**Background**

A seller of model aircraft kits wants an FPV racing quadcopter, flown through a video link from an on-board camera. Its customers are club pilots who build their machines, crash them often and pay for the repairs. They already own batteries, cameras and radios, and want to keep using them.

**Goals**

- 280 class: 280 mm between diagonally opposite motors, with stock 6 inch propellers.
- 610 g ready to fly, on 14.8 V, for 0.08 hours of racing.
- Static thrust of at least four times the weight; 100 km/h in level flight.
- In fast flight the body stays at least 12 degrees nearer to level than that of an ordinary quadcopter. The pilot sets this between races.
- The camera can be aimed from level to at least 30 degrees up.
- The battery is changed within a minute, without tools and without uncovering the electronics.
- A broken arm is replaced at the field with hand tools and no soldering.
- Coloured lights at nose and tail, and a sounder for finding a lost machine.

**Constraints**

- 2,000 kits a year. The airframe with its power distribution should cost at most 60 euros to make, tooling included. Motors, speed controllers, propellers, radios, camera and battery are outside this sum.
- It takes batteries up to 110 x 40 x 32 mm with XT60 plugs, flight controllers 36 mm square with M3 holes on a 30.5 mm square, cameras with a 26 mm case and M2 side threads, and 5.8 GHz antennas with SMA connectors.
- Assembled, without its battery, it fits a carrying case of 400 x 400 x 150 mm inside.
- It flies in air up to 35 °C, rolls at up to 600 degrees a second, and lands on grass and gravel. A flat fall from 0.5 m must break nothing.

# The design

**What 280 mm and 6 inches fix**

Rotors on a square stand 280/√2 = 198 mm apart. Propellers of 152 mm then clear each other by 46 mm and sweep a 350 mm square, which suits the case.

The bought items add up to about 449 g, 200 g of it battery. With mouldings, board, screws and wiring I expect about 700 g, so I size for 6.9 N of weight, not for the 610 g asked. Four times the weight is 6.9 N a rotor.

**Rotors: torque, thrust and speed**

A 2204 motor of 2,300 rpm per volt gives 4.15 mN m an ampere: 0.05 N m lasting at 12 A, and 0.08 N m at a 20 A limit. Hovering needs about 0.015 N m. At peak torque I estimate 24,000 rpm and 9 N, or 36 N in all.

The propeller sits directly on the motor. Its two 3 x 8 mm bearings carry well over 100 N each, against 9 N of thrust and about 29 N across the shaft in fast rolling. A 3 inch pitch at 26,000 rpm advances 0.076 x 433 = 33 m/s, or 119 km/h, which leaves some slip above the 100 km/h asked.

**Choices that shape the aircraft**

| Question | Chosen | Rejected, and why |
|---|---|---|
| Level body at speed | Motors leaned by hand and clamped | Servos: four of 9 g add 36 g to an overweight machine, and cost. Wedges: 16 motor screws out for each change |
| Arms | Oval carbon tube, 22 x 11 x 1 | 22 x 4 plate: 88 mm² of section against 53, yet a sixth of the torsion constant (415 against 2,660 mm⁴). Arms moulded with the body: one break scraps the body |
| Battery | Tunnel, open aft | On top: it takes the electronics' place under the cover. Below: it meets the gravel first |
| Speed controllers | On the main board, with motor plugs | In the arms: no moving air, and lost with the arm |
| Body | Two moulded shells | Milled shells: machine time on every kit, against the 60 euros |

**Arms that make room for the battery**

No arm root may cross the tunnel. The front tubes enter ahead of it, 25° off the cross axis. The rear ones run alongside, 11° off the body's length.

The rear arm is the worse case. At its socket's mouth the rotor is 85 mm away along the tube and 40 mm to the side, so 9 N gives 0.77 N m of bending and 0.36 N m of twist. The tube's section modulus is 172 mm³, so bending makes 4.5 MPa there; even several times that at the root screw's holes is little for carbon. Crashes will decide its life, not flight.

At the root an M3 screw clamps shells, tube and leg. A 10 mm spacer inside the tube takes the clamping force, so the thin walls aren't crushed.

**Holding a leaned motor**

Each motor sits in a cup with a hollow 11 mm trunnion, gripped by a split sleeve on the arm's end. The motor's leads pass through the trunnion. A key stops the tilt at 0 and 15°.

Thrust acts 4 mm behind the tilt axis: 9 x 4 = 36 N mm. Fast rolling asks for more. A rotor of about 9 x 10⁻⁶ kg m² at 2,500 rad/s, rolled at 10.5 rad/s, pushes back with 0.24 N m about this axis, so the clamp must hold 0.28 N m. Two M2 screws at 250 N each give 0.2 x 500 N x 2 faces x 5.5 mm = 1.1 N m.

The camera turns between two cheeks on M2 screws. At 100 N each, four rubbing faces at about 1.9 mm mean radius hold 0.2 x 100 N x 4 x 1.9 mm = 0.15 N m.

**A bay for any pack**

The tunnel is 42 mm wide at its floor. From floor to ceiling it has 36.8 mm, less a 1 mm rubber pad. A 32 mm pack squeezes the 8 mm foam above it to 3.8 mm. Lengthwise there are 113.6 mm from bulkhead to ridge, with foam ahead of the pack. The pack rises 1.6 mm to pass the ridge, and a strap holds it down.

**Pieces and processes at 2,000 a year**

| Piece | Material | Process, and what it asks |
|---|---|---|
| Two chassis shells | PA6-GF30 | Injection moulding; split at the arm axes, 1.5 mm walls, 3° draft |
| Sleeves, cups, cheeks | PA6-GF30 | Injection moulding; eight sleeve halves from four moulds |
| Legs | PA6, unfilled | Injection moulding; they must bend |
| Canopy | Polycarbonate, 0.8 mm | Vacuum forming; one raised tool, 5° draft; masks for the paint |
| Canopy posts | Aluminium 6061-T6 | Turning, cross-drilling, anodising |
| Main board | FR4, 1.2 mm | Etching and reflow |
| Battery pads | Rubber and foam | Die cutting |
| Arms | Carbon fibre | Bought, cut to 50 and 95 mm and drilled |

Motors, propellers, nuts, clips and the other electronics are stock items.

**Current and signals**

The battery feeds an XT60 socket at the tail, two 12 AWG leads and the board's planes. The motors could draw 48 A lasting and 80 A in bursts. An XT60 is usually rated at 30 A, 60 A in bursts, so 48 A must stay short and 80 A would overload it; over 0.08 hours the pack can average at most 333 W / 14.8 V = 22.5 A. So all the current crosses a 0.2 mΩ shunt on the board, by which the flight controller holds the pack to 60 A in bursts and 30 A lasting. At 60 A the shunt gives 12 mV, which an amplifier on the board must raise, and 0.7 W of heat. How well the limit guards the plug, and the top speed under it, are to be tested. Pulling the plug isolates everything. The board also carries the sounder and lights. It needs a 5 V converter and video filters too; like the amplifier, they aren't in the model yet. The nose lights shine through the canopy's unpainted windscreen.

Motor leads run inside the tubes to keyed MR30 plugs. Nylon screws hold the board, since they can't bridge its battery planes. The antenna stands at the tail, behind the battery.

**Building and repairing**

1. Fit pads, cheeks and camera to the lower shell.
2. Close each arm round its motor cup, and lay the four arms in.
3. Solder and build the top separately, then lower it while the plugs come up through their windows.
4. Fit the legs, screws and rear posts, then plug in the motors.
5. Fit canopy, clips, antenna and propellers.

For a new arm, the battery and the canopy come off and the motor and camera plugs are pulled, then seven M3 screws and one socket screw come out, and the top lifts. A motor is changed together with its cup and plug, because the plug can't pass the trunnion.

**Check against the brief**

- 280 mm, 6 inch propellers, 14.8 V: met.
- 610 g: missed, at about 700 g. The sturdy shells, plugs and separate cups cost mass. Shedding 90 g would take over a third of the 251 g that isn't bought. Will the buyer accept 700 g?
- 0.08 hours: to be tested. The 26.6 Wh pack allows 333 W on average if run flat, or 266 W with the usual fifth left in it; hovering takes about 63 W at the shafts.
- Thrust: 36/6.9 = 5.2 times the weight by estimate; to be tested. The 60 A limit trims this, but four times the weight takes 4 x 0.061 N m x 2,200 rad/s = 537 W at the shafts. With about a quarter of the power lost in motors and speed controllers, the pack gives 537 W / 0.75 / 14.8 V = 48 A, which the limits allow only in bursts. Thrust grows with the power to the 2/3, so 60 A leaves 4 x (60/48)^(2/3) = 4.6 times.
- 100 km/h: to be tested.
- Body nearer to level: met, 15° of motor lean against 12° asked. At full lean the blades clear the canopy by an estimated 8 mm.
- Camera: met, 0 to 35° where 30° is asked. At the top the lens clears the canopy by only about 1 mm, which a formed part can use up, so its edge must be trimmed back there.
- Battery change: no tools, canopy on: met. One minute: to be tested.
- Arm without soldering: met, at the price of lifting the top.
- Lights and sounder: to be tested. Two coloured lights sit on the board under the windscreen and two at its tail, and a 12 mm sounder stands half under the flight controller. The canopy covers all of the board, so its paint also leaves a clear patch over each tail light; the model, with one finish for the whole canopy, doesn't show the clear parts.
- Batteries, flight controller, camera, antenna: met. The bay takes 110 x 40 x 32 mm as summed above, the M3 standoffs form a 30.5 mm square, the cheeks' bosses stand 26 mm apart, and the antenna's 6.5 mm hole suits SMA.
- Case: met, 350 x 350 x 133.5 mm in 400 x 400 x 150 mm.
- 35 °C: to be tested. I estimate that the speed controllers run 35 K above the air at 12 A.
- Rolls: the clamp holds 1.1 N m against 0.28 by calculation. Nylon creeps, so the kit's instructions must have its screws checked before each race; to be tested.
- Fall from 0.5 m, landings on grass and gravel: to be tested. The legs give 5 mm before the battery strap under the belly touches, and 6 mm before the belly itself lands. The fall brings 6.9 N x 0.5 m = 3.5 J; how legs, belly and pack share it has to be worked out.
- 60 euros: not costed; pieces and moulds must be priced before release. Shared sleeve moulds, a formed canopy, stock tube and hand-set tilts serve it.

A hazard and a trade-off remain. The motors' supply has no fuse, so a short in it is stopped only by pulling the plug. Racers usually fly so, since a fuse that blows in flight drops the machine. This stays open: do you accept it, or should a fuse go into the battery's lead? The kit's instructions must ask for a current-limiting plug at the first power-up, when wiring faults show. The centre of mass lies an estimated 5 mm forward, so the front rotors carry about 5 % more than their share.

No kit should be sold until the current limit and all else marked "to be tested" are tested, and the cost is known. The weight and the fuse wait for your answers; if 700 g is too much, shells and cups must be drawn lighter.

design.py (build123d, millimetres) builds the pieces and their assembly, and ends with product, the parts list, where each made piece names the folder of its shop programs. Part 1 of 2:

FILE: design.py
"""280 class FPV tilt racer: oval arms between two chassis shells, clamped tilting motor cups, a formed canopy."""

import math
from functools import cache

from build123d import *


# Axes. The nose points to -y, the aircraft's left is +x.
ROTOR_X = ROTOR_Y = 99
ARM_Z = 34.5  # arm axes, tilt axes and the split of the chassis
TILT_AHEAD = 4  # tilt axis ahead of the rotor axis
TILT_RANGE = 15  # forward lean of the motors
BARREL_X = 81  # outer face of the sleeves
CAMERA_Y, CAMERA_Z = -116, 28
CAMERA_PITCH, CAMERA_RANGE = 13, 35  # as set, and the upper end of its range

# Mouldings and screws
WALL = 2
DRAFT = 3  # on faces where the mould shuts
CORE_DRAFT = 1.5
M2_CLEAR, M3_CLEAR = 2.4, 3.4
M2_POCKET, M3_POCKET = 4.2, 5.7  # nut pockets across flats

# Arms: flat oval carbon tube. Stations run from the knee, where the tube's axis meets the tilt axis, toward the root; the motor's leads keep to the lane.
TUBE_W, TUBE_H, TUBE_WALL = 22, 11, 1
FRONT = dict(y=-ROTOR_Y, knee=10, heading=155, tip=7, pin=13.5, mouth=20, socket=35, bolt=44, root=57, leg=270, lane=5.2)
REAR = dict(y=ROTOR_Y, knee=24, heading=259, tip=1.5, pin=8, mouth=14, socket=73, bolt=86.5, root=96.5, leg=349, lane=-5.6)
ARMS = {"front": FRONT, "rear": REAR}
PEG_D, PEG_GAP = 4.4, 0.1  # the sleeves' pegs meet inside the tube once it is squeezed by the gap
SPACER_D = 6  # drops through the tube's top wall and carries the root bolt's clamping
LEAD_IN = 0.3  # chamfer on pegs and spigots

# Sleeves
SOCKET_H = TUBE_H / 2 + WALL
SLEEVE_WAIST = 9.6  # half width where the sleeve runs into its barrel
SLIT = 0.4  # between the halves, so that the screws clamp
BARREL_R, BARREL_L, BARREL_CONE = 10, 12, 7
RIB_H, RIB_W, RIB_OFFSETS = 1.1, 1.6, (2.8, 7)
CLAMP_X, CLAMP_Y, CLAMP_BOSS = -4.5, 7.9, 7  # screws beside the trunnion
CLAMP_SEAT, PIN_SEAT = 4.5, 7.5  # where heads and nuts bear, beside the trunnion and over the tube
TRUNNION_D, TRUNNION_L, TRUNNION_BORE = 11, 9.2, 6.4
COLLAR_D, COLLAR_L = 13, 3
KEY_R, KEY_STOP = 8.5, 3  # stop key on the collar, and the depth of its pocket in each half

# Motor cups, in heights over the tilt axis
CUP_FOOT_R, CUP_RIM_R = 15, 17.3
CUP_FOOT, CUP_SEAT, CUP_LOW_RIM, CUP_RIM = 3.3, 9, 10.3, 15
CUP_TOE_W, CUP_TOE_H, CUP_TOES = 4.8, 1, (-45, 45, 135)  # pads under the foot
CUP_VENT_D, CUP_VENT_R = 5, 10.2  # air reaches the winding through the floor
CUP_SCOOP = (-12, -2)  # the rim falls toward the arm between these
CUP_FLOOR = 2.6  # leaves 2.4 of an M3 x 5 in the motor, the most that such motors take
NECK_X, NECK_R = BARREL_X - ROTOR_X + 0.3, 6.8
LEAD_WAY = (-15.5, -9.8)  # well for the motor's leads
WELL_R, WELL_WALL = TRUNNION_BORE / 2 + 0.2, 1.4  # its floor is round about the tilt axis, so that its wall stays even
LEAD_ANGLE = 195  # where the leads leave the left motors

# Motors: 2204 outrunner, 16 x 19 M3 cross, M5 propeller shaft
MOTOR_HOLES = (16, 19)
BELL_D, RING_Z, BELL_Z, PROP_SEAT, STUD_L = 27.9, 4, 12.5, 22, 13
STATOR_D, STATOR_Z, STATOR_H, SLOTS, POLES, AIR_GAP = 22, 6.2, 4, 12, 14, 0.25
SHAFT_D, SHAFT_TOP, BEARING_D, BEARING_W, BEARING_Z = 3, 20, 8, 3, (1.2, 9.5)
LEAD_R, LEAD_Z = 11.4, 1
MOTOR_Z = ARM_Z + CUP_SEAT

# Propellers, 6 x 3 inch. Blade rows: radius, chord, thickness
HUB_D, HUB_H, HUB_BORE, PROP_PITCH, ROOT_ANGLE = 13.4, 8, 5.02, 76.2, 40  # the pitch suits the motors' torque on four cells
BLADE = [(4, 9, 3.2), (8, 10.5, 2.6), (13, 12.8, 2.1), (20, 14.4, 1.7), (28, 14.4, 1.5), (38, 13.6, 1.3), (50, 12, 1.1), (60, 9.5, 0.9), (68, 6.6, 0.7), (73, 4.2, 0.55), (76, 2.4, 0.45)]
AEROFOIL = [(0.03, 0.5), (0.12, 0.85), (0.3, 1), (0.55, 0.85), (0.8, 0.5), (1, 0)]  # shares of the chord and of the thickness, behind the round nose
TRAILING_EDGE = 0.25
CONING, BLADE_LEVEL = 1.5, 20  # beyond this radius the blades of both hands cone up by this angle
NUT_D, NUT_H, NUT_THREAD, NUT_HOLE_D, NUT_HOLE_Z = 11.4, 16.5, 7, 2, 12.5
NUT_FLANK = [(NUT_D / 2, 0), (NUT_D / 2, 0.8), (4.9, 2.2)]  # flange; then a long arc and the round tip
NUT_FLANK_R, NUT_SHOULDER, NUT_TIP_R = 45, (2.9, 14.2), 3
NUT_DRILL = NUT_THREAD + 2.2

# Chassis: a battery tunnel with a hollow sponson on each side. The bay takes packs up to 110 x 40 x 32, which squeeze its foam pads to about half.
BELLY_Z, ROOF_Z, SHELL = 7, 46.8, 1.5
FLOOR_Z, CEILING_Z = BELLY_Z + SHELL, ROOF_Z - SHELL
TUNNEL_X, NOSE_X = 24, 19.3
NOSE_Y, BROW_Y, TAIL_Y = -111.5, -116.5, 70
WAIST_Y = (-66, -55)  # the tunnel widens between these
SPONSON = [(8, -92), (36, -76), (37.5, -50), (40, -24), (52, -8), (51, 4), (30, 20), (8, 20)]
SPONSON_H = 6.5
GUSSET_X, GUSSETS_Y = 33, (-75, -1, 18)  # lead the arms' bending into belly and roof
ROOT_WALL = 2.6  # round the tubes in the chassis' sockets
ROOT_H = TUBE_H / 2 + ROOT_WALL
BOSS_D = 8
SPIGOT_D, SPIGOT_H = 5.6, 1.5  # locate the shells on each other at the rear posts
TAIL_BOLT, TAIL_PILLAR_H = (27, 57), 10  # on the left; on the right the battery socket's flange ties the shells
TAIL_SEAT = 5.5  # where head and nut bear, each side of the split
CHEEK_SCREWS, PILOT = [(-107, 16), (-107, 31)], 1.8  # y and z, and the pilot of a 2.2 tapping screw
POST_BOLT_Z, NOSE_BOLT_Z = 26, 45  # heads of the posts' screws
BELLY_VENTS, VENT_SIZE = (-88, -78, -68, -7, 6, 19), (26, 5)
GRIP_Y, GRIP_Z, TONGUE_X = 41, 26, 15  # behind and below here the walls leave the pack bare to the fingers, and the belly runs on as a tongue
SKID_Y, SKID_Z, GATE_Y = (28, 61), 6, -17  # the belly is thicker from before the tongue's root on, and at the sprue
STRAP_Y, STRAP_W = 54, 20  # round pack and tongue, in the tunnel's mouth
TIE_Y, CAMERA_LEAD = sum(BELLY_VENTS[:2]) / 2, 1.6
HOOD_X, HOOD_Y, HOOD_Z, HOOD_WALL = 8, (56, 89), 55, 1.8  # carries the antenna
HOOD_RIBS, HOOD_RIB_Z = (57.7, 68.4), 51  # across the roof, under the hood's root
ANTENNA_Y, ANTENNA_TOP, SMA_HOLE = 82, 133.5, 6.5  # SMA bulkhead, 1/4-36
SMA_THREAD, SMA_L, SMA_WASHER, SMA_NUT = 6.35, 9.5, 0.5, 1.8
AERIAL_AT, AERIAL_D, AERIAL_L, AERIAL_GRIP = (-42, -36), 3, 26, 6  # tube for the receiver's aerial, under the right wing

# Battery: it lies between a foam bumper and a ridge in the tongue, on two rubber pads and under a second foam pad
BATTERY_SIZE = (35, 105, 30)
BATTERY_Y = 12  # balances the aircraft between its rotors
PACK_FRONT, PACK_REAR = BATTERY_Y - BATTERY_SIZE[1] / 2, BATTERY_Y + BATTERY_SIZE[1] / 2
PAD_T, FOAM_T, PAD_SIZE, PADS_Y = 1, 8, (24, 24, 3), (-27, 49)
BATTERY_Z = FLOOR_Z + PAD_T
BUMPER_Y, BUMPER_Z = PACK_FRONT - FOAM_T + 0.5, 22
BULKHEAD_T, BULKHEAD_RIBS, BULKHEAD_RIB_L = 1.9, (-8, 8), 14
HEEL_Y, HEEL_H, HEEL_SLOPE = PACK_REAR + 1.1, 1.6, 40  # the pack must rise by this height to pass the ridge

# Battery socket: an XT60E-M stands on edge in the split of the shells, at the tail, and faces aft
XT60_W, XT60_H, XT60_L, XT60_PITCH, XT60_DEPTH, XT60_CUP = 15.5, 8.2, 16, 7.2, 7, 4
FLANGE_L, FLANGE_T, FLANGE_PITCH, PLUG_L = 27, 2.5, 20.5, 13
SOCKET_X, HOUSING_Y, HOUSING_H, LUG_H = -29, 60, 8, 12.5
SOCKET_Y = TAIL_Y - HOUSING_H * math.tan(math.radians(DRAFT))

# Cheeks: outline in y and z about the camera's pivot
CHEEK_X, CHEEK_T, CHEEK_RIM, CHEEK_RIM_W = 19.5, 2.6, 1, 2
CHEEK_SPOT, WASHER_T = 2.3, 0.3  # where the tapping screws bear, and the pivot's washer
CHEEK = [(-23, -12.8), (-5, -17), (15, -17), (15, 14), (-8, 14), (-23, 10.5)]
CAMERA_W, CAMERA_DEPTH, LENS_D, LENS_REACH = 26, 14, 14, 22  # 26 mm case, M12 lens

# Legs: springy unfilled nylon; they bend until the belly lands
LEG_W, LEG_T, LEG_TIP_T, LEG_HEEL, LEG_KNEE, LEG_TOE, LEG_FOOT = 12, 2.8, 2.3, -5.5, 15.5, 25, 2.5
LEG_H = ARM_Z - ROOT_H
LEG_BACK = [(LEG_HEEL, 0), (LEG_KNEE, 0), (LEG_TOE, -LEG_H + LEG_FOOT)]

# Canopy: convex faceted blocks, each by its corners on the left half.
SKIN, FORM_DRAFT, TABLE_Z = 0.8, 5, 32
DECK_Z = 53.5
CANOPY = {
    "nose": [(21, -122.8, 48.2), (0, -123.3, 48.8), (8, -115, DECK_Z), (19, -109, 51.5), (15, -89, DECK_Z), (19, -127.4, 40), (27, -124.8, 44), (27.5, -98, 43.5)],
    "wings": [(17, -90, DECK_Z), (30, -70, DECK_Z), (45.5, -11, DECK_Z), (45, -1, DECK_Z), (28, 14, DECK_Z), (28, -97, 49.7), (40, -74, 49.3),
              (34, 19, 51.5), (58, 20.5, 46.5), (34.5, -99, 43.5), (45, -75, 42), (52.5, -39, 35.5), (58.5, -13, 39), (61.5, 24, 41), (30, 25, 44)],
    "flares": [(18, -89, 53), (27, -55, 64), (37.5, -46, 52), (30, -40, 60)],
    "strakes": [(33, -60, 53.2), (36, -43, 53), (46, -34.5, 48), (38, -66, 49.5)],
    "cockpit": [(0, -101, 54), (16.7, -89, 53), (0, -71, 69), (28, -54, 64.8), (21.6, -17, 76.4), (11, -28, 78.8), (13, 0, 79.6), (15.2, 23, 77.5),
                (36, -32, 53), (27.2, 9, 53), (7, 46, 70), (11, 44, 55)],
    "spine": [(0, -57, 73.2), (0.8, -27, 80.8), (0.8, 10, 81.3), (4.5, -28, 78), (5.5, 10, 78)],
    # The fin's trailing edge leans forward for draft
    "fin": [(1, 3, 79.5), (1, 45.5, 95.2), (1, 58, 95.5), (2.6, 47, 93.8), (2.6, 58, 94.2), (4.5, 7, 78.5), (5.5, 28, 77), (5.5, 48, 70)],
    "fin root": [(4, 26.5, 81), (5, 53, 72.5), (9.5, 24, 76), (9.5, 43, 70), (7.5, 55, 60)],
    "tail shelf": [(28, 12, 53), (30.5, 64, 51), (20, 73, 52), (36, 20, 46), (35.5, 67, 45.5), (23, 77, 46)],
    "tail": [(10, 30, 61), (13, 73, 58), (20.5, 69, 53), (23.5, 28, 54)],
}
TAIL_RIBS = [[(32.5, 20, 52.3), (30.3, 63, 52.6)], [(24.5, 24, 56), (20.5, 67, 55)], [(24.5, 30, 55), (31, 27, 52.6)], [(23, 46, 54.4), (30.5, 42, 52.6)], [(22, 57, 54), (30, 56, 52.6)]]
RIB_END = [(dx * r, dy * r, drop) for r, drop in ((0.6, 0.2), (2.3, 2)) for dx, dy in ((1, 0), (-1, 0), (0, 1), (0, -1))]
TRIM = [(0, -123.3), (2.5, -123.3), (4.8, -124.3), (6, -126), (9.5, -126), (10, -125), (12.2, -125), (12.7, -126), (16, -126), (18, -124.7), (25.4, -123.6), (25.8, -98),
        (33.2, -97), (43.6, -74.6), (51, -39), (56.9, -13), (59.5, 20.5), (57, 22.4), (33.4, 22.4), (32.6, 64.5), (20, 72), (10, 72.5), (0, 72.5)]
POSTS = [(0, -110), (40.5, -7), (-40.5, -7)]
POST_D, POST_BASE_D, POST_TOP, POST_THREAD, CLIP_HOLE, CLIP_WIRE = 6, 9, 58.8, 5.1, 1.3, 1
POST_SHOULDER, POST_DRILL, POST_HOLE, POST_DOME = DECK_Z - SKIN - ROOF_Z, POST_THREAD + 0.9, POST_D + 0.6, 2.5
CLIP_Z, CLIP_PRELOAD = DECK_Z + 0.8, 0.2

# Main board and what it carries
BOARD_Z, BOARD_T, FC_T = 47.8, 1.2, 1.6
BOARD_REST = -54  # a rib on the roof carries the board under the speed controllers
BOARD_TOP = BOARD_Z + BOARD_T
BOARD = [(11, -99), (11, -85.5), (18, -85.5), (25, -73), (25, -1), (30, 4), (30, 46), (8, 55)]
STACK_PITCH, STACK_H = 30.5, 15  # flight controller pattern, M3
STACK_HOLES = [(sx * STACK_PITCH / 2, sy * STACK_PITCH / 2) for sx in (1, -1) for sy in (1, -1)]
END_HOLES = [(0, -94), (-4, 50)]
HEAD_SUNK = 0.1  # the board's screws lie sunk in the ceiling, clear of the pack
INLET_PADS, INLET_HOLE = [(-26.3, 40), (-26.3, 32)], 3.75  # plus and minus, for 12 AWG
ESC_SIZE, VTX_SIZE, RX_SIZE = (23, 12, 5), (20, 20, 5), (11, 26, 4)
ESC_X, ESC_Y, ESC_PITCH, ESC_HOLE = -4, -25, 12.5, 1.75  # the speed controllers lie across the board, end for end
ESC_ROWS = [(ESC_Y - n * ESC_PITCH, (-1) ** n) for n in (3, 2, 0, 1)]  # in the order of the corners: y, and the side of the motor's plug
ESC_PADS = dict(plus=(-22, -4.2), minus=(-22, 4.2), signal=(-18.6, 0))  # toward the plug's side, and from the row; they turn with each controller
MR30_W, MR30_H, MR30_Z, MR30_PITCH, MR30_SOCKET, MR30_NOSE, MR30_PLUG = 11.5, 5.2, 2.8, 3.5, 4, 5, 13
MR30_WALL, XT60_WALL, PLUG_GRIP = 0.8, 1, 0.02
PHASE_D, PHASE_PITCH, PHASE_BEND = 1.7, 1.9, 5.2  # 20 AWG
PLUG_X = ESC_X + ESC_SIZE[0] / 2 + MR30_SOCKET + MR30_PLUG
CROSSING_Y, CROSSING_PITCH, CROSSING_HEADINGS = -75, 2.6, (32, 44)  # where the front motors' leads cross the bay toward their plugs
PLUG_WINDOW = (9, 13)  # a motor's plug passes the sponson's roof here
CAMERA_PLUG, HARNESS_PLUG, VTX_PAD, RX_PAD, WIRE_PITCH = (-13.5, -82), (0, 21), (14, 35), (-27.5, 10), 3.6
BUZZER_AT, BUZZER_PITCH, BUZZER_D, BUZZER_H = (17.8, 4.5), 7.6, 12, 9.5
LIGHT_SIZE, LIGHTS_AT = (5, 5, 1.6), [(7, -77), (-7, -77), (17, 45), (-17, 45)]  # two under the windscreen, two at the tail
SHUNT_SIZE, SHUNT_AT = (5, 10, 1.5), (-19, 27)  # between the battery's plus lead and the speed controllers
CAMERA_WINDOW = (CAMERA_PLUG[0], -94.5, 5.4, 10)  # x, y, width, length
ROOF_WINDOWS = [CAMERA_WINDOW, (0, -82.5, 24, 10), (0, -64.5, 24, 13), (0, -45.5, 26, 10), (0, 9, 20, 12), (0, 28, 34, 14), (0, 41.5, 34, 7)]
ROOF_HOLE = (0, -4)  # at the sprue
VTX_Y, RX_AT = 35, (-30, -16)

UP = (Align.CENTER, Align.CENTER, Align.MIN)
DOWN = (Align.CENTER, Align.CENTER, Align.MAX)
OVER = Rotation(180, 0, 0)


def tan(degrees):
    return math.tan(math.radians(degrees))


def polar(length, degrees):
    return Vector(length, 0, 0).rotate(Axis.Z, degrees)


def both_sides(half):
    """A closed outline from its left half."""
    return half + [(-x, y) for x, y in reversed(half) if x]


def on_arm(arm, station, across=0, up=0, side=1):
    """A point of an arm, by its station and its offsets from the tube's axis."""
    p = Vector(BARREL_X - arm["knee"], arm["y"] - TILT_AHEAD, ARM_Z + up) + polar(station, arm["heading"]) + polar(across, arm["heading"] + 90)
    return Vector(side * p.X, p.Y, p.Z)


def sided(angle, side):
    return angle if side > 0 else 180 - angle


def drafted(outline, z0, z1, taper=DRAFT, radius=0):
    """A prism that narrows from its outline at z0 to z1."""
    with BuildPart() as prism:
        with BuildSketch(Plane.XY.offset(z0)) as plan:
            Polygon(*outline, align=None)
            if radius:
                fillet(plan.vertices(), radius)
        face = plan.sketch.face()
        rising = face if face.normal_at().Z * (z1 - z0) > 0 else -face
        add(Solid.extrude_taper(rising, (0, 0, z1 - z0), taper))
    return prism.part


def rectangle(x0, x1, y0, y1):
    return [(x0, y0), (x1, y0), (x1, y1), (x0, y1)]


def cone(at, d, z0, z1, taper=CORE_DRAFT):
    """A boss or core pin of diameter d at z0 that narrows toward z1."""
    return Solid.make_cone(d / 2, d / 2 - abs(z1 - z0) * tan(taper), abs(z1 - z0), Plane((*at, z0), z_dir=(0, 0, z1 - z0)))


def peg(at, d, z0, z1, taper=CORE_DRAFT, lead_in=LEAD_IN):
    """A boss with a chamfer on its free end, at z1."""
    with BuildPart() as boss:
        add(cone(at, d, z0, z1, taper))
        chamfer(boss.edges().filter_by(GeomType.CIRCLE).sort_by_distance((*at, z1))[0], lead_in)
    return boss.part


def hexagon(at, flats, turn=0):
    return [tuple(Vector(*at) + polar(flats / math.sqrt(3), turn + 60 * k))[:2] for k in range(6)]


# Arms and sleeves


def arm_tube(arm):
    """Drilled through for the sleeve's pegs and the chassis' screw, and in its top wall for the spacer."""
    with BuildPart() as tube:
        with BuildSketch(Plane.YZ):
            SlotOverall(TUBE_W, TUBE_H)
            SlotOverall(TUBE_W - 2 * TUBE_WALL, TUBE_H - 2 * TUBE_WALL, mode=Mode.SUBTRACT)
        extrude(amount=arm["root"] - arm["tip"])
        with Locations((arm["pin"] - arm["tip"], 0, TUBE_H / 2)):
            Hole((PEG_D + 0.1) / 2)
        with Locations((arm["bolt"] - arm["tip"], 0, TUBE_H / 2)):
            CounterBoreHole(M3_CLEAR / 2, (SPACER_D + 0.1) / 2, TUBE_H / 2)
    return tube.part


def make_front_arm():
    return arm_tube(FRONT)


def make_rear_arm():
    return arm_tube(REAR)


def elbow_plan(arm, half, waist, end):
    """A band along the sleeve: half wide along the tube up to station end, waist wide along the barrel."""
    knee, along, across = Vector(-arm["knee"], 0), polar(1, arm["heading"]), polar(1, arm["heading"] + 90)
    corners = [knee + across * s * half + along * ((-s * waist - across.Y * s * half) / along.Y) for s in (1, -1)]
    ends = [knee + along * end + across * s * half for s in (1, -1)]
    outer = 0 if along.Y > 0 else 1
    with BuildSketch() as plan:
        Polygon((15, waist), corners[1], ends[1], ends[0], corners[0], (15, -waist), align=None)
        fillet(plan.vertices().sort_by_distance(corners[outer])[0], waist + 2)
        fillet(plan.vertices().sort_by_distance(corners[1 - outer])[0], 1.5)
    return plan.sketch


def elbow(arm, half, waist, height, edge):
    """The band as a slab with rounded shoulders, running past both ends of the sleeve."""
    end = arm["mouth"] + 5
    with BuildPart() as slab:
        extrude(elbow_plan(arm, half, waist, end), height, dir=(0, 0, 1))
        top = slab.edges().group_by(Axis.Z)[-1]
        cuts = [top.sort_by_distance(p)[0] for p in ((15, 0, height), Vector(-arm["knee"], 0, height) + polar(end, arm["heading"]))]
        fillet([e for e in top if e not in cuts], edge)
    return slab.part


def tube_plane(arm, station):
    """Across the tube, in the sleeve's coordinates, facing the root."""
    return Plane(Vector(-arm["knee"], 0) + polar(station, arm["heading"]), x_dir=polar(1, arm["heading"] + 90), z_dir=polar(1, arm["heading"]))


def barrel(radius):
    with BuildPart() as drum:
        with BuildSketch():
            Polygon((1, 0), (-BARREL_L - BARREL_CONE, 0), (-BARREL_L - BARREL_CONE, radius - 3.5), (-BARREL_L, radius), (1, radius), align=None)
        revolve(axis=Axis.X, revolution_arc=180)
    return drum.part


def sleeve_screws(arm):
    """Place and seat height of the two screws that clamp the trunnion, and of the one through the tube."""
    return [((CLAMP_X, CLAMP_Y), CLAMP_SEAT), ((CLAMP_X, -CLAMP_Y), CLAMP_SEAT), (tuple(tube_plane(arm, arm["pin"]).origin)[:2], PIN_SEAT)]


@cache
def sleeve_skin(end):
    """The outside of a sleeve's half: elbow, barrel, ribs and screw bosses. The rear elbows are smooth."""
    arm, half = ARMS[end], TUBE_W / 2 + WALL
    with BuildPart() as ribs:
        for place in RIB_OFFSETS:
            outer, inner = (elbow_plan(arm, w, w, arm["mouth"] + past) for w, past in ((place + RIB_W / 2, 3), (place - RIB_W / 2, 4)))
            extrude(outer - inner, 2 * BARREL_R, dir=(0, 0, 1))
        over_elbow = [elbow(arm, half + RIB_H, SLEEVE_WAIST + RIB_H, SOCKET_H + RIB_H, SOCKET_H + RIB_H - 0.5)] if arm is FRONT else []
        add(barrel(BARREL_R + 0.9) + over_elbow, mode=Mode.INTERSECT)
    with BuildPart() as skin:
        add(elbow(arm, half, SLEEVE_WAIST, SOCKET_H, SOCKET_H - 0.5))
        add(barrel(BARREL_R))
        add(ribs.part)
        add([cone(at, CLAMP_BOSS, 0, seat + 1.7) for at, seat in sleeve_screws(arm)])
        add([drafted(hexagon(at, M2_POCKET + 0.2), seat + 6, seat, 1) for at, seat in sleeve_screws(arm)], mode=Mode.SUBTRACT)
        split(bisect_by=Plane.XY.offset(SLIT / 2))
        split(bisect_by=Plane((0, 0, 0), z_dir=(-1, 0, -tan(DRAFT))))
        split(bisect_by=Plane(tube_plane(arm, arm["mouth"]).origin, z_dir=-polar(1, arm["heading"]) - Vector(0, 0, tan(DRAFT))))
    return skin.part


@cache
def sleeve(end):
    """The upper half of a left sleeve; turned over, it is the lower half of a right one."""
    arm = ARMS[end]
    groove, behind = -TRUNNION_L + 0.2, -TRUNNION_L - COLLAR_L - 0.4
    with BuildPart() as passage:
        add(elbow(arm, TUBE_W / 2 - 0.7, SLEEVE_WAIST - WALL, SOCKET_H - WALL - 0.3, 4.9))
        split(bisect_by=Plane((behind + 0.3, 0, 0), z_dir=(-1, 0, -tan(CORE_DRAFT))))
    with BuildPart() as half:
        add(sleeve_skin(end))
        with BuildSketch(tube_plane(arm, arm["tip"] - 1)):
            SlotOverall(TUBE_W, TUBE_H)
        seat = extrude(amount=arm["mouth"], mode=Mode.PRIVATE)
        add(seat.split(Plane(tube_plane(arm, arm["tip"] - 0.4).origin, z_dir=polar(1, arm["heading"]) - Vector(0, 0, tan(DRAFT)))), mode=Mode.SUBTRACT)
        add(passage.part, mode=Mode.SUBTRACT)
        with BuildSketch():  # seat of the trunnion and room for its collar
            bore, collar = TRUNNION_D / 2 + 0.02, COLLAR_D / 2 + 0.3
            Polygon((1, 0), (-BARREL_L - 5, 0), (-BARREL_L - 5, 3.5), (behind, collar), (groove, collar), (groove, bore), (1, bore), align=None)
        revolve(axis=Axis.X, mode=Mode.SUBTRACT)
        with BuildSketch(Plane.YZ.offset(groove)):  # the key stops on this pocket's floor
            Circle(KEY_R + 0.25)
            Rectangle(2 * KEY_R, 2 * KEY_STOP, align=(Align.MAX, Align.CENTER), mode=Mode.INTERSECT)
        extrude(amount=behind - groove, mode=Mode.SUBTRACT)
        add(peg(sleeve_screws(arm)[-1][0], PEG_D, TUBE_H / 2 + 0.2, PEG_GAP / 2, 0.6))
        add([cone(at, M2_CLEAR + 0.1, -0.1, seat + 1, 0.6) for at, seat in sleeve_screws(arm)], mode=Mode.SUBTRACT)
    return half.part


def flipped(part, plane):
    with BuildPart() as other:
        add(part)
        mirror(about=plane, mode=Mode.REPLACE)
    return other.part


def make_front_sleeve_a():
    return sleeve("front")


def make_front_sleeve_b():
    return flipped(sleeve("front"), Plane.XY)


def make_rear_sleeve_a():
    return sleeve("rear")


def make_rear_sleeve_b():
    return flipped(sleeve("rear"), Plane.XY)


# Motor cups


def trough(radius, x0, x1, top, flare):
    """A U-shaped bar along the tilt axis, open-angled toward the top."""
    with BuildPart() as bar:
        with BuildSketch(Plane.YZ.offset(x0).shift_origin((x0, -TILT_AHEAD, 0))):
            with BuildLine():
                ThreePointArc((-radius, 0), (0, -radius), (radius, 0))
                Polyline((radius, 0), (radius + top * tan(flare), top), (-radius - top * tan(flare), top), (-radius, 0))
            make_face()
        extrude(amount=x1 - x0)
        split(bisect_by=Plane((x1 - 0.4, 0, 0), z_dir=(-1, 0, tan(CORE_DRAFT))))
    return bar.part


def cup_parting(reach):
    """The line of the rim, the neck's face and the trunnion's middle, in x and z."""
    return [(-reach, 0), (NECK_X, 0), (NECK_X + CUP_LOW_RIM * tan(DRAFT), CUP_LOW_RIM), (CUP_SCOOP[0], CUP_LOW_RIM), (CUP_SCOOP[1], CUP_RIM), (reach, CUP_RIM)]


def cup_hollows():
    """What the upper half of the mould forms inside the cup: the motor's room, the well for its leads, the screw slots and the vents."""
    with BuildPart() as hollows:
        add(drafted(rectangle(*LEAD_WAY, -TILT_AHEAD - 3.5, -TILT_AHEAD + 3.5), CUP_RIM + 1, -WELL_R - 1, 0.8, 1))
        add(trough(WELL_R, LEAD_WAY[0] - 1, LEAD_WAY[1] + 1, CUP_RIM + 2, 5), mode=Mode.INTERSECT)
        add(cone((0, 0), 2 * (CUP_RIM_R - WALL) + 0.35, CUP_RIM + 1, CUP_SEAT, 10))
        with BuildSketch(Plane.XY.offset(CUP_SEAT - CUP_FLOOR)):
            Circle(4)  # relief under the shaft's clip
            with PolarLocations(sum(MOTOR_HOLES) / 4, 4, LEAD_ANGLE - 45):
                SlotCenterToCenter((MOTOR_HOLES[1] - MOTOR_HOLES[0]) / 2, M3_CLEAR)
            with PolarLocations(CUP_VENT_R, 3, LEAD_ANGLE + 90, 270):
                Circle(CUP_VENT_D / 2)
        extrude(amount=CUP_FLOOR + 1)
    return hollows.part


@cache
def make_left_cup():
    with BuildPart() as cup:
        with Locations((0, 0, CUP_FOOT)):
            Cone(CUP_FOOT_R, CUP_RIM_R, CUP_RIM - CUP_FOOT, align=UP)
        fillet(cup.edges().group_by(Axis.Z)[0], 0.8)
        add(trough(NECK_R, NECK_X - 1, -6, CUP_LOW_RIM, 5))
        for s in (1, -1):  # the neck's corners
            split(bisect_by=Plane((NECK_X, -TILT_AHEAD + s * (NECK_R - 1), 0), z_dir=(1, -s * (0.3 if s > 0 else 0.8), tan(DRAFT))))
        add(cone((0, 0), 2 * (CUP_FOOT_R - WALL) + 0.4, -NECK_R - 1, CUP_SEAT - CUP_FLOOR, 1), mode=Mode.SUBTRACT)  # room for the screw heads
        with Locations(*[Rot(0, 0, angle) for angle in CUP_TOES]):
            add(drafted(rectangle(CUP_FOOT_R - 1.8, CUP_FOOT_R - 0.1, -CUP_TOE_W / 2, CUP_TOE_W / 2), CUP_FOOT + 1, CUP_FOOT - CUP_TOE_H, 6))
        add(trough(WELL_R + WELL_WALL, -15, -8, CUP_SEAT - 1, 1))  # wall of the lead well
        with BuildSketch(Plane.XZ):
            Polygon((NECK_X + 10 * tan(DRAFT), -10), (25, -10), *reversed(cup_parting(25)[1:]), align=None)
        extrude(amount=25, both=True, mode=Mode.INTERSECT)
        collar = BARREL_X - ROTOR_X - TRUNNION_L
        with BuildSketch(Plane((0, -TILT_AHEAD, 0))):
            Polygon((NECK_X + 1, 0), (NECK_X + 1, TRUNNION_D / 2), (collar, TRUNNION_D / 2), (collar, COLLAR_D / 2), (collar - COLLAR_L, COLLAR_D / 2),
                    (collar - COLLAR_L - 0.2, 0), align=None)
        revolve(axis=Axis((0, -TILT_AHEAD, 0), (1, 0, 0)))
        with BuildSketch(Plane((collar, -TILT_AHEAD, 0), x_dir=(0, -1, 0), z_dir=(-1, 0, 0))):  # stop key: one flank lies flat at each end of the tilt
            Circle(KEY_R)
            for angle in (0, TILT_RANGE):
                Rectangle(2 * KEY_R, 2 * KEY_STOP, angle, align=(Align.MIN, Align.CENTER), mode=Mode.INTERSECT)
        extrude(amount=COLLAR_L)
        add(cup_hollows(), mode=Mode.SUBTRACT)
        add(trunnion_bore(), mode=Mode.SUBTRACT)
    return cup.part


def trunnion_bore(length=45):
    """Tapered way for the leads, from the well out through the trunnion."""
    return Solid.make_cone(TRUNNION_BORE / 2, TRUNNION_BORE / 2 + length * tan(0.6), length, Plane((LEAD_WAY[0] + 1.3, -TILT_AHEAD, 0), z_dir=(-1, 0, 0)))


def make_right_cup():
    return flipped(make_left_cup(), Plane.YZ)


# Bought: propellers and cone nuts


def blade_section(radius, chord, thickness):
    """Points (y, z) round one aerofoil, from the trailing edge over the nose and back; the blade turns anticlockwise."""
    angle = min(math.degrees(math.atan(PROP_PITCH / (2 * math.pi * radius))), ROOT_ANGLE)
    middle = Vector(0, HUB_H / 2 + max(radius - BLADE_LEVEL, 0) * tan(CONING))
    upper = [(t, max(thickness * full, TRAILING_EDGE * t) / 2) for t, full in AEROFOIL]
    outline = [*reversed(upper), (0, 0), *[(t, -half) for t, half in upper]]
    return [middle + Vector((0.52 - t) * chord, 0.14 * chord * (t * (1 - t) - 0.17) + half).rotate(Axis.Z, angle) for t, half in outline]


@cache
def make_propeller_ccw():
    """The bore fits the motor's 5 mm propeller stud."""
    with BuildPart() as blade:
        for row in BLADE:
            with BuildSketch(Plane.YZ.offset(row[0])):
                with BuildLine():
                    skin = Spline(blade_section(*row))
                    Line(skin @ 1, skin @ 0)
                make_face()
        loft()
    with BuildPart() as prop:
        with BuildSketch(Plane.XZ):
            lean = HUB_H / 2 * tan(1)
            Polygon((0, 0), (HUB_D / 2 - lean, 0), (HUB_D / 2, HUB_H / 2), (HUB_D / 2 - lean, HUB_H), (0, HUB_H), align=None)
        revolve(axis=Axis.Z)
        with PolarLocations(0, 2):
            add(blade.part)
        with Locations((0, 0, HUB_H)):
            Hole(HUB_BORE / 2)
    return prop.part


def make_propeller_cw():
    return flipped(make_propeller_ccw(), Plane.XZ)


def make_cone_nut():
    """M5 propeller nut with a cross hole for a tommy bar; the black ones, on the clockwise motors, are tapped left-hand."""
    with BuildPart() as nut:
        with BuildSketch(Plane.XZ):
            with BuildLine():
                Polyline((0, NUT_H), (0, NUT_DRILL + 2.1 * tan(31)), (2.1, NUT_DRILL), (2.1, NUT_THREAD), (2.5, NUT_THREAD), (2.5, 0), *NUT_FLANK)
                RadiusArc(NUT_FLANK[-1], NUT_SHOULDER, -NUT_FLANK_R)
                RadiusArc(NUT_SHOULDER, (0, NUT_H), -NUT_TIP_R)
            make_face()
        revolve(axis=Axis.Z)
        with Locations((0, 0, NUT_HOLE_Z)):
            Cylinder(NUT_HOLE_D / 2, NUT_D, rotation=(90, 0, 0), mode=Mode.SUBTRACT)
    return nut.part


# Chassis


def tunnel_plan(inset, front, rear):
    nose, wide = NOSE_X - inset, TUNNEL_X - inset
    return both_sides([(nose, front), (nose, WAIST_Y[0] + inset / 4), (wide, WAIST_Y[1] + inset / 4), (wide, rear)])


def socket(arm, side, way, grow, start, end):
    """The tube's shape grown by grow, between two stations, with ends that lean for the shell that lies toward way."""
    along = polar(1, sided(arm["heading"], side))
    with BuildPart() as stub:
        with BuildSketch(Plane(on_arm(arm, start - 1, side=side), x_dir=Vector(0, 0, 1).cross(along), z_dir=along)):
            SlotOverall(TUBE_W + 2 * grow, TUBE_H + 2 * grow)
        extrude(amount=end - start + 2)
        for station, toward in ((start, 1), (end, -1)):
            split(bisect_by=Plane(on_arm(arm, station, side=side), z_dir=along * toward - Vector(0, 0, way * tan(DRAFT))))
    return stub.part


def sponson(side, way, inset):
    with BuildSketch() as plan:
        Polygon(*[(side * x, y) for x, y in SPONSON], align=None)
        if inset:
            offset(amount=-inset, kind=Kind.INTERSECTION)
    outline = [(v.X, v.Y) for v in (e @ 0 for e in plan.sketch.face().outer_wire().order_edges())]
    return drafted(outline, ARM_Z, ARM_Z + way * (SPONSON_H - inset), DRAFT, 5 - inset)


def cross_rib(y, thickness, foot, crest):
    """A rib across the chassis that tapers from its foot to its crest, each given by half width and height."""
    thin = thickness - 2 * abs(crest[1] - foot[1]) * tan(0.6)
    with BuildPart() as rib:
        for (half, z), t in ((foot, thickness), (crest, thin)):
            with BuildSketch(Plane.XY.offset(z)), Locations((0, y)):
                Rectangle(2 * half, t)
        loft(ruled=True)
    return rib.part


def root_bolts():
    return [tuple(on_arm(arm, arm["bolt"], side=side))[:2] for arm in (FRONT, REAR) for side in (1, -1)]


def housing(way):
    """One shell's half of the battery socket's housing, with the lug for a screw of its flange."""
    half = XT60_H / 2 + 0.5
    with BuildPart() as block:
        add(drafted(rectangle(SOCKET_X - half - SHELL, 1 - TUNNEL_X, HOUSING_Y, TAIL_Y), ARM_Z, ARM_Z + way * (HOUSING_H + SHELL)))
        add(drafted(rectangle(SOCKET_X - 3, 0.4 - TUNNEL_X, HOUSING_Y + 2, SOCKET_Y - 0.02), ARM_Z + way * (HOUSING_H + 0.2), ARM_Z + way * LUG_H, 0.6))
    return block.part


def flange_pilot(way):
    """For a screw of the battery socket."""
    return Solid.make_cylinder(PILOT / 2, TAIL_Y - HOUSING_Y, Plane((SOCKET_X, TAIL_Y, ARM_Z + way * FLANGE_PITCH / 2), z_dir=(0, -1, 0)))


def heel(top, radius):
    """A ridge across the tongue with a ramp on each side."""
    apex, run = top + radius * (1 / math.cos(math.radians(HEEL_SLOPE)) - 1), 8
    with BuildPart() as ridge:
        with BuildSketch(Plane.YZ) as side:
            Polygon((HEEL_Y - run, apex - run * tan(HEEL_SLOPE)), (HEEL_Y + run, apex - run * tan(HEEL_SLOPE)), (HEEL_Y, apex), align=None)
            fillet(side.vertices().sort_by(Axis.Y)[-1], radius)
        extrude(amount=TONGUE_X + 2, both=True)
    return ridge.part


def shell_skin(way, front, height):
    """What both shells' outsides share: tunnel, sponsons, arm sockets and gussets."""
    with BuildPart() as skin:
        add(drafted(tunnel_plan(0, front, TAIL_Y), ARM_Z, height))
        fillet([e for e in skin.edges().group_by(Axis.Z)[0 if way < 0 else -1] if abs(e.center().X) > 1], 2.5)
        for side in (1, -1):
            add(sponson(side, way, 0))
            for arm in (FRONT, REAR):
                add(socket(arm, side, way, ROOT_WALL, arm["socket"], arm["root"] + WALL + 0.5))
        for y in GUSSETS_Y:
            add(cross_rib(y, SHELL, (GUSSET_X, ARM_Z + way * (SPONSON_H - 0.5)), ((NOSE_X if y < WAIST_Y[0] else TUNNEL_X) - 3.5, height - way * 0.6)))
        split(bisect_by=Plane.XY.offset(ARM_Z), keep=Keep.TOP if way > 0 else Keep.BOTTOM)
    return skin.part


def shell_room(way, height):
    """The hollow that both shells share, open at nose and tail, and the battery socket's room."""
    with BuildPart() as room:
        add(drafted(tunnel_plan(SHELL, BROW_Y - 5, HOOD_Y[1] + 5), ARM_Z, height))
        fillet([e for e in room.edges().group_by(Axis.Z)[0 if way < 0 else -1] if abs(e.center().X) > 1], 1)
        for side in (1, -1):
            add(sponson(side, way, SHELL))
            for arm in (FRONT, REAR):
                add(socket(arm, side, way, 0, arm["socket"] - 3, arm["root"] + 0.5))
        half = XT60_H / 2 + 0.5
        add(drafted(rectangle(SOCKET_X - half, SOCKET_X + half, HOUSING_Y - 2, TAIL_Y + 2), ARM_Z, ARM_Z + way * HOUSING_H))
    return room.part


def shell_screwing(way):
    """Posts' pillars inside the sponsons, and the bolt holes."""
    pillars = [cone(at, BOSS_D + 0.2, ARM_Z + way * (SPONSON_H - 1), ARM_Z) for at in POSTS[1:]]
    holes = [cone(at, M3_CLEAR + 0.25, ARM_Z - way * 2, ARM_Z + way * 13, 0.55) for at in [*root_bolts(), TAIL_BOLT, *POSTS[1:]]]
    return pillars, holes


@cache
def lower_skin():
    with BuildPart() as skin:
        add(shell_skin(-1, NOSE_Y, BELLY_Z))
        add([drafted(rectangle(3.8 - TUNNEL_X, TUNNEL_X - 3.8, *SKID_Y), BELLY_Z + 0.3, SKID_Z, 45), cone((0, GATE_Y), 8, BELLY_Z + 0.3, SKID_Z, 45)])
        for side in (1, -1):
            add(drafted(rectangle(*sorted((side * TONGUE_X, side * 2 * TUNNEL_X)), GRIP_Y, HOOD_Y[1]), SKID_Z - 0.1, GRIP_Z, DRAFT, 2.5), mode=Mode.SUBTRACT)
        add(heel(BATTERY_Z + HEEL_H - SHELL, 0.4), mode=Mode.SUBTRACT)
        add(housing(-1))
        x, y = AERIAL_AT
        add(drafted(rectangle(x - AERIAL_D, x + 1.5 * AERIAL_D, y - AERIAL_D, y + AERIAL_D), ARM_Z, ARM_Z - AERIAL_GRIP, DRAFT, 1.5))
        for arm in (FRONT, REAR):  # ribs that clock the legs
            for side in (1, -1):
                with Locations(Location(on_arm(arm, arm["bolt"], side=side), sided(arm["leg"], side))):
                    for y in (LEG_W / 2 + 0.2, -LEG_W / 2 - 2):
                        add(drafted(rectangle(-4.5, 0.5, y, y + 1.8), -TUBE_H / 2, -ROOT_H - 1.5))
        for at in POSTS[1:]:
            add(cone(at, BOSS_D - 0.6, ARM_Z - SPONSON_H + 1, POST_BOLT_Z))
        add(cone(TAIL_BOLT, BOSS_D + 1, ARM_Z, ARM_Z - TAIL_SEAT - 2.5))
        add(drafted(hexagon(TAIL_BOLT, M3_POCKET + 0.15, 30), ARM_Z - TAIL_SEAT - 4, ARM_Z - TAIL_SEAT, 1), mode=Mode.SUBTRACT)
    return skin.part


def camera_stop():
    """Outline in y and z of the ribs that the camera's back meets at both ends of its range."""
    back = CAMERA_DEPTH / 2
    low, (y, z) = (tuple(Vector(CAMERA_Y, CAMERA_Z) + Vector(back, up).rotate(Axis.Z, -CAMERA_RANGE))[:2] for up in (5, 9))
    return [(CAMERA_Y + back - 0.2, BELLY_Z + 1), (CAMERA_Y + back, 19), low, (y, z), (y + 2, z), (y + 14, BELLY_Z + 1)]


@cache
def lower_moulding():
    pillars, holes = shell_screwing(-1)
    with BuildPart() as pads:  # thicker wall behind the cheeks' screws
        y = CHEEK_SCREWS[0][0]
        for side in (1, -1):
            add(drafted(rectangle(*sorted((side * (NOSE_X - 5.9), side * 25)), y - 2.8, y + 2.8), FLOOR_Z - 1, ARM_Z, 1))
        add(lower_skin(), mode=Mode.INTERSECT)
    with BuildPart() as stop:
        with BuildSketch(Plane.YZ):
            Polygon(*camera_stop(), align=None)
        extrude(amount=CAMERA_W / 2, both=True)
        add(Compound([drafted(rectangle(x - 1, x + 1, -130, -80), FLOOR_Z - 1, ARM_Z, 0.6) for x in (-5, 5)]), mode=Mode.INTERSECT)
    middle, toe = BUMPER_Y - 0.7, BUMPER_Y - BULKHEAD_T - BULKHEAD_RIB_L
    with BuildPart() as ribs:
        for x in BULKHEAD_RIBS:
            add(drafted(rectangle(x - 0.8, x + 0.8, toe, middle), FLOOR_Z - 0.5, ARM_Z - 3, 0.6))
        split(bisect_by=Plane((0, toe, FLOOR_Z + 0.5), z_dir=(0, ARM_Z - FLOOR_Z - 4, -BULKHEAD_RIB_L)))
    with BuildPart() as bulkhead:  # from wall to wall ahead of the bumper
        add(cross_rib(middle, BULKHEAD_T, (2 * TUNNEL_X, FLOOR_Z - 0.5), (2 * TUNNEL_X, ARM_Z)))
        add(lower_skin(), mode=Mode.INTERSECT)
    with BuildPart() as shell:
        add(lower_skin())
        add(shell_room(-1, FLOOR_Z) - heel(BATTERY_Z + HEEL_H, 0.4 + SHELL), mode=Mode.SUBTRACT)
        add([pads.part, stop.part, bulkhead.part, ribs.part, *pillars])
        add([peg(at, SPIGOT_D, ARM_Z - 0.5, ARM_Z + SPIGOT_H) for at in POSTS[1:]])
        add(holes, mode=Mode.SUBTRACT)
        with Locations((*AERIAL_AT, ARM_Z)):  # 0.08 tight on the tube, with a lead-in
            CounterSinkHole(AERIAL_D / 2 - 0.04, AERIAL_D / 2 + LEAD_IN, AERIAL_GRIP + 1, 90)
        with BuildSketch(Plane.XY.offset(BELLY_Z - 1)):
            with Locations(*[(0, y) for y in BELLY_VENTS]):
                SlotOverall(*VENT_SIZE)
        extrude(amount=SHELL + 2, mode=Mode.SUBTRACT)
        with BuildSketch(Plane.XY.offset(ARM_Z - SPONSON_H - 0.5)):  # the sponsons drain and breathe here
            with GridLocations(2 * 30, 0, 2, 1), Locations((0, -26)):
                SlotOverall(28, 7, 90)
        extrude(amount=SHELL + 1, mode=Mode.SUBTRACT)
    return shell.part


def make_lower_chassis():
    with BuildPart() as shell:
        add(lower_moulding())
        with BuildSketch(Plane.YZ.offset(CAMERA_W / 2)):
            with Locations(*CHEEK_SCREWS):
                Circle(PILOT / 2)
        pilots = extrude(amount=10, mode=Mode.SUBTRACT)
        mirror(pilots, Plane.YZ, mode=Mode.SUBTRACT)
        add(flange_pilot(-1), mode=Mode.SUBTRACT)
    return shell.part


@cache
def upper_skin():
    with BuildPart() as skin:
        add(shell_skin(1, BROW_Y, ROOF_Z))
        add(drafted(rectangle(-HOOD_X, HOOD_X, *HOOD_Y), ARM_Z, HOOD_Z, DRAFT, 3))
        lane = HOOD_X - HOOD_WALL - 1  # open way for the antenna's lead
        add(drafted(rectangle(-lane, lane, HOOD_Y[0] - 0.8, TAIL_Y + 2), HOOD_Z, ROOF_Z, DRAFT), mode=Mode.SUBTRACT)
        for y in HOOD_RIBS:
            add(cross_rib(y, 2.2, (TUNNEL_X - 1.5, ROOF_Z - 1), (15, HOOD_RIB_Z)))
        add(cross_rib(BOARD_REST, 2, (16, ROOF_Z - 0.5), (14, BOARD_Z)))
        for at in STACK_HOLES + END_HOLES:
            add(cone(at, BOSS_D + 1, ROOF_Z - 1, BOARD_Z, 10))
        for at in POSTS[1:]:
            add(cone(at, BOSS_D + 0.6, ARM_Z + SPONSON_H - 1, ROOF_Z))
        add(cone(TAIL_BOLT, BOSS_D + 0.4, ARM_Z, ARM_Z + TAIL_PILLAR_H, 0.6))
        add(cone(TAIL_BOLT, 6.1, ARM_Z + TAIL_PILLAR_H + 0.5, ARM_Z + TAIL_SEAT, 0.6), mode=Mode.SUBTRACT)
        add(housing(1))
    return skin.part


@cache
def upper_moulding():
    pillars, holes = shell_screwing(1)
    with BuildPart() as shell:
        add(upper_skin())
        add(shell_room(1, CEILING_Z), mode=Mode.SUBTRACT)
        add(drafted(rectangle(-HOOD_X + HOOD_WALL, HOOD_X - HOOD_WALL, TAIL_Y - 0.5, HOOD_Y[1] - HOOD_WALL), ARM_Z, HOOD_Z - WALL, DRAFT), mode=Mode.SUBTRACT)
        add([*pillars, cone(POSTS[0], 12, ROOF_Z - 1, NOSE_BOLT_Z)])
        add(holes + [cone(at, SPIGOT_D + 0.25, ARM_Z, ARM_Z + SPIGOT_H + 0.3) for at in POSTS[1:]], mode=Mode.SUBTRACT)
        with BuildSketch(Plane.XY.offset(CEILING_Z - 0.5)):  # ways for the camera's plug, the buzzer's pins and cooling air
            for x, y, width, length in ROOF_WINDOWS:
                with Locations((x, y)):
                    RectangleRounded(width, length, 2)
            with Locations(BUZZER_AT):
                SlotCenterToCenter(BUZZER_PITCH, 3.5, 90)
            with Locations(POSTS[0]):
                Circle(M3_CLEAR / 2)
        extrude(amount=SHELL + 1, mode=Mode.SUBTRACT)
        with BuildSketch(Plane.XY.offset(ARM_Z + SPONSON_H - SHELL - 0.5)):
            with Locations(*[(way * (PLUG_X + PHASE_BEND), row) for row, way in ESC_ROWS]):
                RectangleRounded(*PLUG_WINDOW, 2)
        extrude(amount=SHELL + 1, mode=Mode.SUBTRACT)
        with Locations(*[Pos(x, y, CEILING_Z) * OVER for x, y in STACK_HOLES + END_HOLES]):
            CounterSinkHole(M3_CLEAR / 2, 3.36 + HEAD_SUNK, BOARD_Z - CEILING_Z, 90)
    return shell.part


def make_upper_chassis():
    with BuildPart() as shell:
        add(upper_moulding())
        with Locations((0, ANTENNA_Y, HOOD_Z), (*ROOF_HOLE, ROOF_Z)):  # the second takes the sprue away
            Hole(SMA_HOLE / 2, WALL + 1)
        add(flange_pilot(1), mode=Mode.SUBTRACT)
    return shell.part


# Cheeks and legs


def cheek_pocket():
    """The inner face is sunk inside its rim, ahead of the camera's boss."""
    with BuildPart() as pocket:
        with BuildSketch() as plan:
            Polygon(*CHEEK, align=None)
            offset(amount=-CHEEK_RIM_W, kind=Kind.INTERSECTION)
            split(bisect_by=Plane.YZ.offset(-5.5), keep=Keep.BOTTOM)
            fillet(plan.vertices(), 1)
        extrude(amount=CHEEK_RIM, dir=(0, 0, 1))
    return pocket.part


@cache
def make_left_cheek():
    """z runs outward from the plate's inner face; the origin is on the camera's pivot."""
    screws = [(y - CAMERA_Y, z - CAMERA_Z) for y, z in CHEEK_SCREWS]
    with BuildPart() as seat:  # lies on the chassis' sloping wall
        add(drafted(rectangle(4.8, 14.5, -16, 6), 0, -2.5))
        split(bisect_by=Plane((0, ARM_Z - CAMERA_Z, NOSE_X - CHEEK_X), z_dir=(0, -tan(DRAFT), 1)))
    with BuildPart() as cheek:
        add(drafted(CHEEK, 0, CHEEK_T + CHEEK_RIM, 2, 2.5))
        with BuildSketch(Plane.XY.offset(CHEEK_T)):
            Polygon(*CHEEK, align=None)
            offset(amount=-CHEEK_RIM_W, kind=Kind.INTERSECTION)
            with Locations(Location((-13, -8.7), -13)):  # rail above the lower edge
                Rectangle(20, 1.5, mode=Mode.SUBTRACT)
        extrude(amount=CHEEK_RIM, mode=Mode.SUBTRACT)
        add(cheek_pocket(), mode=Mode.SUBTRACT)
        add(seat.part)
        add(peg((0, 0), 7.4, 0, CAMERA_W / 2 - CHEEK_X, lead_in=0.6))
        add(cone((0, 0), M2_CLEAR + 0.1, 0, -8, 0.6), mode=Mode.SUBTRACT)
        add(cone((0, 0), M2_CLEAR + 0.1, 0, 5, 0.6), mode=Mode.SUBTRACT)
        with Locations(*[(x, y, CHEEK_T) for x, y in screws]):
            CounterBoreHole(M2_CLEAR / 2, 2.4, CHEEK_T - CHEEK_SPOT)
    return cheek.part


def make_right_cheek():
    return flipped(make_left_cheek(), Plane.XY)


def make_leg():
    """A raked strip; the origin is on its bolt, in the face that lies under the arm's socket."""
    with BuildPart() as leg:
        with BuildSketch(Plane.XZ) as side:
            knee, shin = (LEG_KNEE - 2, -LEG_T), LEG_TOE - LEG_TIP_T
            Polygon(*LEG_BACK, (LEG_TOE - 0.2, -LEG_H), (shin, -LEG_H), (shin - 0.2, -LEG_H + LEG_FOOT), knee, (LEG_HEEL + 0.2, -LEG_T), align=None)
            fillet(side.vertices().sort_by_distance(knee)[0], 2.5)
            fillet(side.vertices().group_by(Axis.Y)[0], 0.8)
        extrude(amount=LEG_W, both=True)
        add(drafted(rectangle(-20, 40, -LEG_W / 2, LEG_W / 2), 0, -LEG_H - 1, 5), mode=Mode.INTERSECT)
        add(cone((0, 0), BOSS_D + 1.6, -LEG_T + 0.5, -LEG_T - 2.4))
        add(drafted(hexagon((0, 0), M3_POCKET + 0.1), -LEG_T - 3, -LEG_T, 1), mode=Mode.SUBTRACT)
        Hole(M3_CLEAR / 2)
    return leg.part


# Canopy and its posts


def faceted(corners, inset):
    """A convex block through corners that runs down to the forming table with draft; inset moves every facet inward."""
    feet = [(x + sx * d, y + sy * d, TABLE_Z - 5) for x, y, z in corners for d in [(z - TABLE_Z + 5) * tan(FORM_DRAFT)] for sx in (1, -1) for sy in (1, -1)]
    with BuildPart() as hull:
        ConvexPolyhedron(corners + feet)
    block = hull.part.solid()
    for facet in block.faces() if inset else []:
        if facet.normal_at().Z > 0:
            block = block.split(Plane(facet).offset(-inset), Keep.BOTTOM)
    return block

@cache
def canopy_body(inset=0):
    blocks = [faceted(corners + [(-x, y, z) for x, y, z in corners if x], inset) for corners in CANOPY.values()]
    ribs = [faceted([(x + dx, y + dy, z - drop) for x, y, z in ends for dx, dy, drop in RIB_END], inset) for ends in TAIL_RIBS]
    with BuildPart() as body:
        add(blocks + ribs + [rib.mirror(Plane.YZ) for rib in ribs])
    return body.part


def trim_line():
    with BuildSketch() as plan:
        Polygon(*both_sides(TRIM[1:-1]), align=None)
    return plan.sketch


def make_canopy():
    with BuildPart() as canopy:
        add(canopy_body())
        add(canopy_body(SKIN), mode=Mode.SUBTRACT)
        extrude(trim_line(), 100, dir=(0, 0, 1), mode=Mode.INTERSECT)
        with Locations(*[(x, y, DECK_Z) for x, y in POSTS]):
            Cylinder(POST_HOLE / 2, 6, mode=Mode.SUBTRACT)
    return canopy.part


def make_canopy_post():
    height = POST_TOP - ROOF_Z
    with BuildPart() as post:
        with BuildSketch(Plane.XZ) as half:
            Polygon((1.5, 0), (POST_BASE_D / 2, 0), (POST_BASE_D / 2, POST_SHOULDER), (POST_D / 2, POST_SHOULDER), (POST_D / 2, height), (0, height),
                    (0, POST_DRILL), (1.25, POST_DRILL), (1.25, POST_THREAD), (1.5, POST_THREAD), align=None)
            fillet(half.vertices().sort_by_distance((POST_D / 2, height, 0))[0], POST_DOME)
        revolve(axis=Axis.Z)
        with Locations((0, 0, CLIP_Z - ROOF_Z)):
            Cylinder(CLIP_HOLE / 2, POST_BASE_D, rotation=(0, 90, 0), mode=Mode.SUBTRACT)
    return post.part


# Main board and battery pads


def esc_pads(kind):
    x, y = ESC_PADS[kind]
    return [(way * x, row + way * y) for row, way in ESC_ROWS]


def make_main_board():
    with BuildPart() as board:
        with BuildSketch():
            Polygon(*both_sides(BOARD), align=None)
        extrude(amount=BOARD_T, dir=(0, 0, 1))
        pins = [(BUZZER_AT[0], BUZZER_AT[1] + s * BUZZER_PITCH / 2) for s in (1, -1)]
        for places, d in ((STACK_HOLES + END_HOLES, 3.2), (INLET_PADS, INLET_HOLE), (esc_pads("plus") + esc_pads("minus"), ESC_HOLE), (pins, 0.9)):
            with Locations(*places):
                Hole(d / 2)
    return board.part


def pad(thickness):
    with BuildPart() as blank:
        with BuildSketch():
            RectangleRounded(*PAD_SIZE)
        extrude(amount=thickness)
    return blank.part


def make_battery_pad():
    return pad(PAD_T)


def make_foam_pad():
    return pad(FOAM_T)


# Bought: the motor, from its mounting face up


def motor_holes():
    return [polar(MOTOR_HOLES[k % 2] / 2, 90 * k) for k in range(4)]


def make_motor_base():
    with BuildPart() as base:
        with BuildSketch():
            Circle(12.8)
            with PolarLocations(13.5, 4, 45):
                Circle(5.8, mode=Mode.SUBTRACT)
        extrude(amount=3)
        Cylinder(BEARING_D / 2 + 0.8, BELL_Z, align=UP)
        with Locations(*motor_holes()):
            Hole(1.5)
        Hole(BEARING_D / 2 - 0.6)
        Cylinder(BEARING_D / 2, BEARING_Z[0] + BEARING_W, align=UP, mode=Mode.SUBTRACT)
        with Locations((0, 0, BEARING_Z[1])):
            Cylinder(BEARING_D / 2, BEARING_W, align=UP, mode=Mode.SUBTRACT)
    return base.part


def make_motor_stator():
    with BuildPart() as stator:
        with BuildSketch(Plane.XY.offset(STATOR_Z)):
            Circle(STATOR_D / 2)
            Circle(STATOR_D / 2 - 0.7, mode=Mode.SUBTRACT)
            with PolarLocations(STATOR_D / 2, SLOTS, 180 / SLOTS):
                Rectangle(3, 1.2, mode=Mode.SUBTRACT)
            with PolarLocations(8, SLOTS):
                Rectangle(5, 1.5)
            Circle(6)
            Circle(BEARING_D / 2 + 0.8, mode=Mode.SUBTRACT)
        extrude(amount=STATOR_H)
    return stator.part


def make_motor_winding():
    """Twelve coils, and the ring of wire that links them."""
    with BuildPart() as winding:
        with BuildSketch(Plane.XY.offset(STATOR_Z - 1.4)):
            with PolarLocations(0, SLOTS):
                Polygon((6.2, -1.4), (10, -2.2), (10, 2.2), (6.2, 1.4), align=None)
        extrude(amount=STATOR_H + 2.8)
        with BuildSketch(Plane.XY.offset(STATOR_Z - 2.2)):
            Circle(8.5)
            Circle(6.5, mode=Mode.SUBTRACT)
        extrude(amount=1)
        with BuildSketch(Plane.XY.offset(STATOR_Z)):
            with PolarLocations(8, SLOTS):
                Rectangle(5, 1.5)
        extrude(amount=STATOR_H, mode=Mode.SUBTRACT)
    return winding.part


def make_motor_leads():
    """The three leads in their heat-shrink sleeve, where they leave the winding."""
    with BuildPart() as leads:
        with PolarLocations(0, 1, 135):
            with Locations((LEAD_R - 0.4, 0, LEAD_Z)):
                Box(3, 8, 2.5, align=UP)
            with Locations((9.2, 0, STATOR_Z - 2.2)):
                Box(2.4, 3, 1.5, align=DOWN)
    return leads.part


def make_motor_bearing():
    with BuildPart() as bearing:
        Cylinder(BEARING_D / 2, BEARING_W, align=UP)
        Hole(SHAFT_D / 2 + 0.02)
        with BuildSketch(Plane.XY, Plane.XY.offset(BEARING_W)):
            Circle(BEARING_D / 2 - 0.6)
            Circle(SHAFT_D / 2 + 0.6, mode=Mode.SUBTRACT)
        extrude(amount=0.25, both=True, mode=Mode.SUBTRACT)  # shields
    return bearing.part


def make_motor_rotor():
    """Steel ring with its magnets."""
    with BuildPart() as rotor:
        with BuildSketch(Plane.XY.offset(RING_Z)):
            Circle(BELL_D / 2)
            Circle(BELL_D / 2 - 1, mode=Mode.SUBTRACT)
        extrude(amount=BELL_Z - RING_Z)
        with BuildSketch(Plane.XY.offset(STATOR_Z - 0.5)):
            Circle(BELL_D / 2 - 0.5)
            Circle(STATOR_D / 2 + AIR_GAP, mode=Mode.SUBTRACT)
            with PolarLocations(STATOR_D / 2 + 1, POLES):
                Rectangle(3, 1.2, mode=Mode.SUBTRACT)
        extrude(amount=STATOR_H + 1)
    return rotor.part


def make_motor_bell():
    """With the M5 propeller stud on top."""
    rim, top = BELL_D / 2, PROP_SEAT + STUD_L
    with BuildPart() as bell:
        with BuildSketch(Plane.XZ):
            Polygon((rim, BELL_Z), (rim, 13.3), (12.8, 14.4), (7.3, 18.4), (7, 20), (7.6, 21), (7.6, PROP_SEAT), (2.5, PROP_SEAT), (2.5, top - 0.5), (2, top), (0, top),
                    (0, SHAFT_TOP), (SHAFT_D / 2, SHAFT_TOP), (SHAFT_D / 2, BELL_Z + 0.05), (2.1, BELL_Z + 0.05), (4, 17.5), (6.5, 17.5), (rim - 1.5, 13.2), (rim - 1.5, BELL_Z), align=None)
        revolve(axis=Axis.Z)
        with BuildSketch(Plane.XY.offset(BELL_Z)) as vents:
            with PolarLocations(0, 5):
                Polygon((7.8, -1.5), (11.8, -3.4), (11.8, 3.4), (7.8, 1.5), align=None)
            fillet(vents.vertices(), 0.8)
            with PolarLocations(8.9, 5, 36):
                SlotOverall(3.6, 2.8)
            for angle in (25, 36, 47):
                with PolarLocations(12.2, 5, angle):
                    Circle(0.55)
        extrude(amount=6, mode=Mode.SUBTRACT)
    return bell.part


def make_motor_shaft():
    """With the circlip under the lower bearing."""
    with BuildPart() as shaft:
        with Locations((0, 0, 0.1)):
            Cylinder(SHAFT_D / 2, SHAFT_TOP - 0.1, align=UP)
        with Locations((0, 0, BEARING_Z[0] - 0.05)):
            Cylinder(2.8, 0.6, align=DOWN)
    return shaft.part


# Bought: flight equipment


def sleeved(size, edge=1):
    """A small board in heat-shrink sleeve, a pack, or a small part of the main board, lying on z = 0."""
    with BuildPart() as unit:
        Box(*size, align=UP)
        fillet(unit.edges(), edge)
    return unit.part
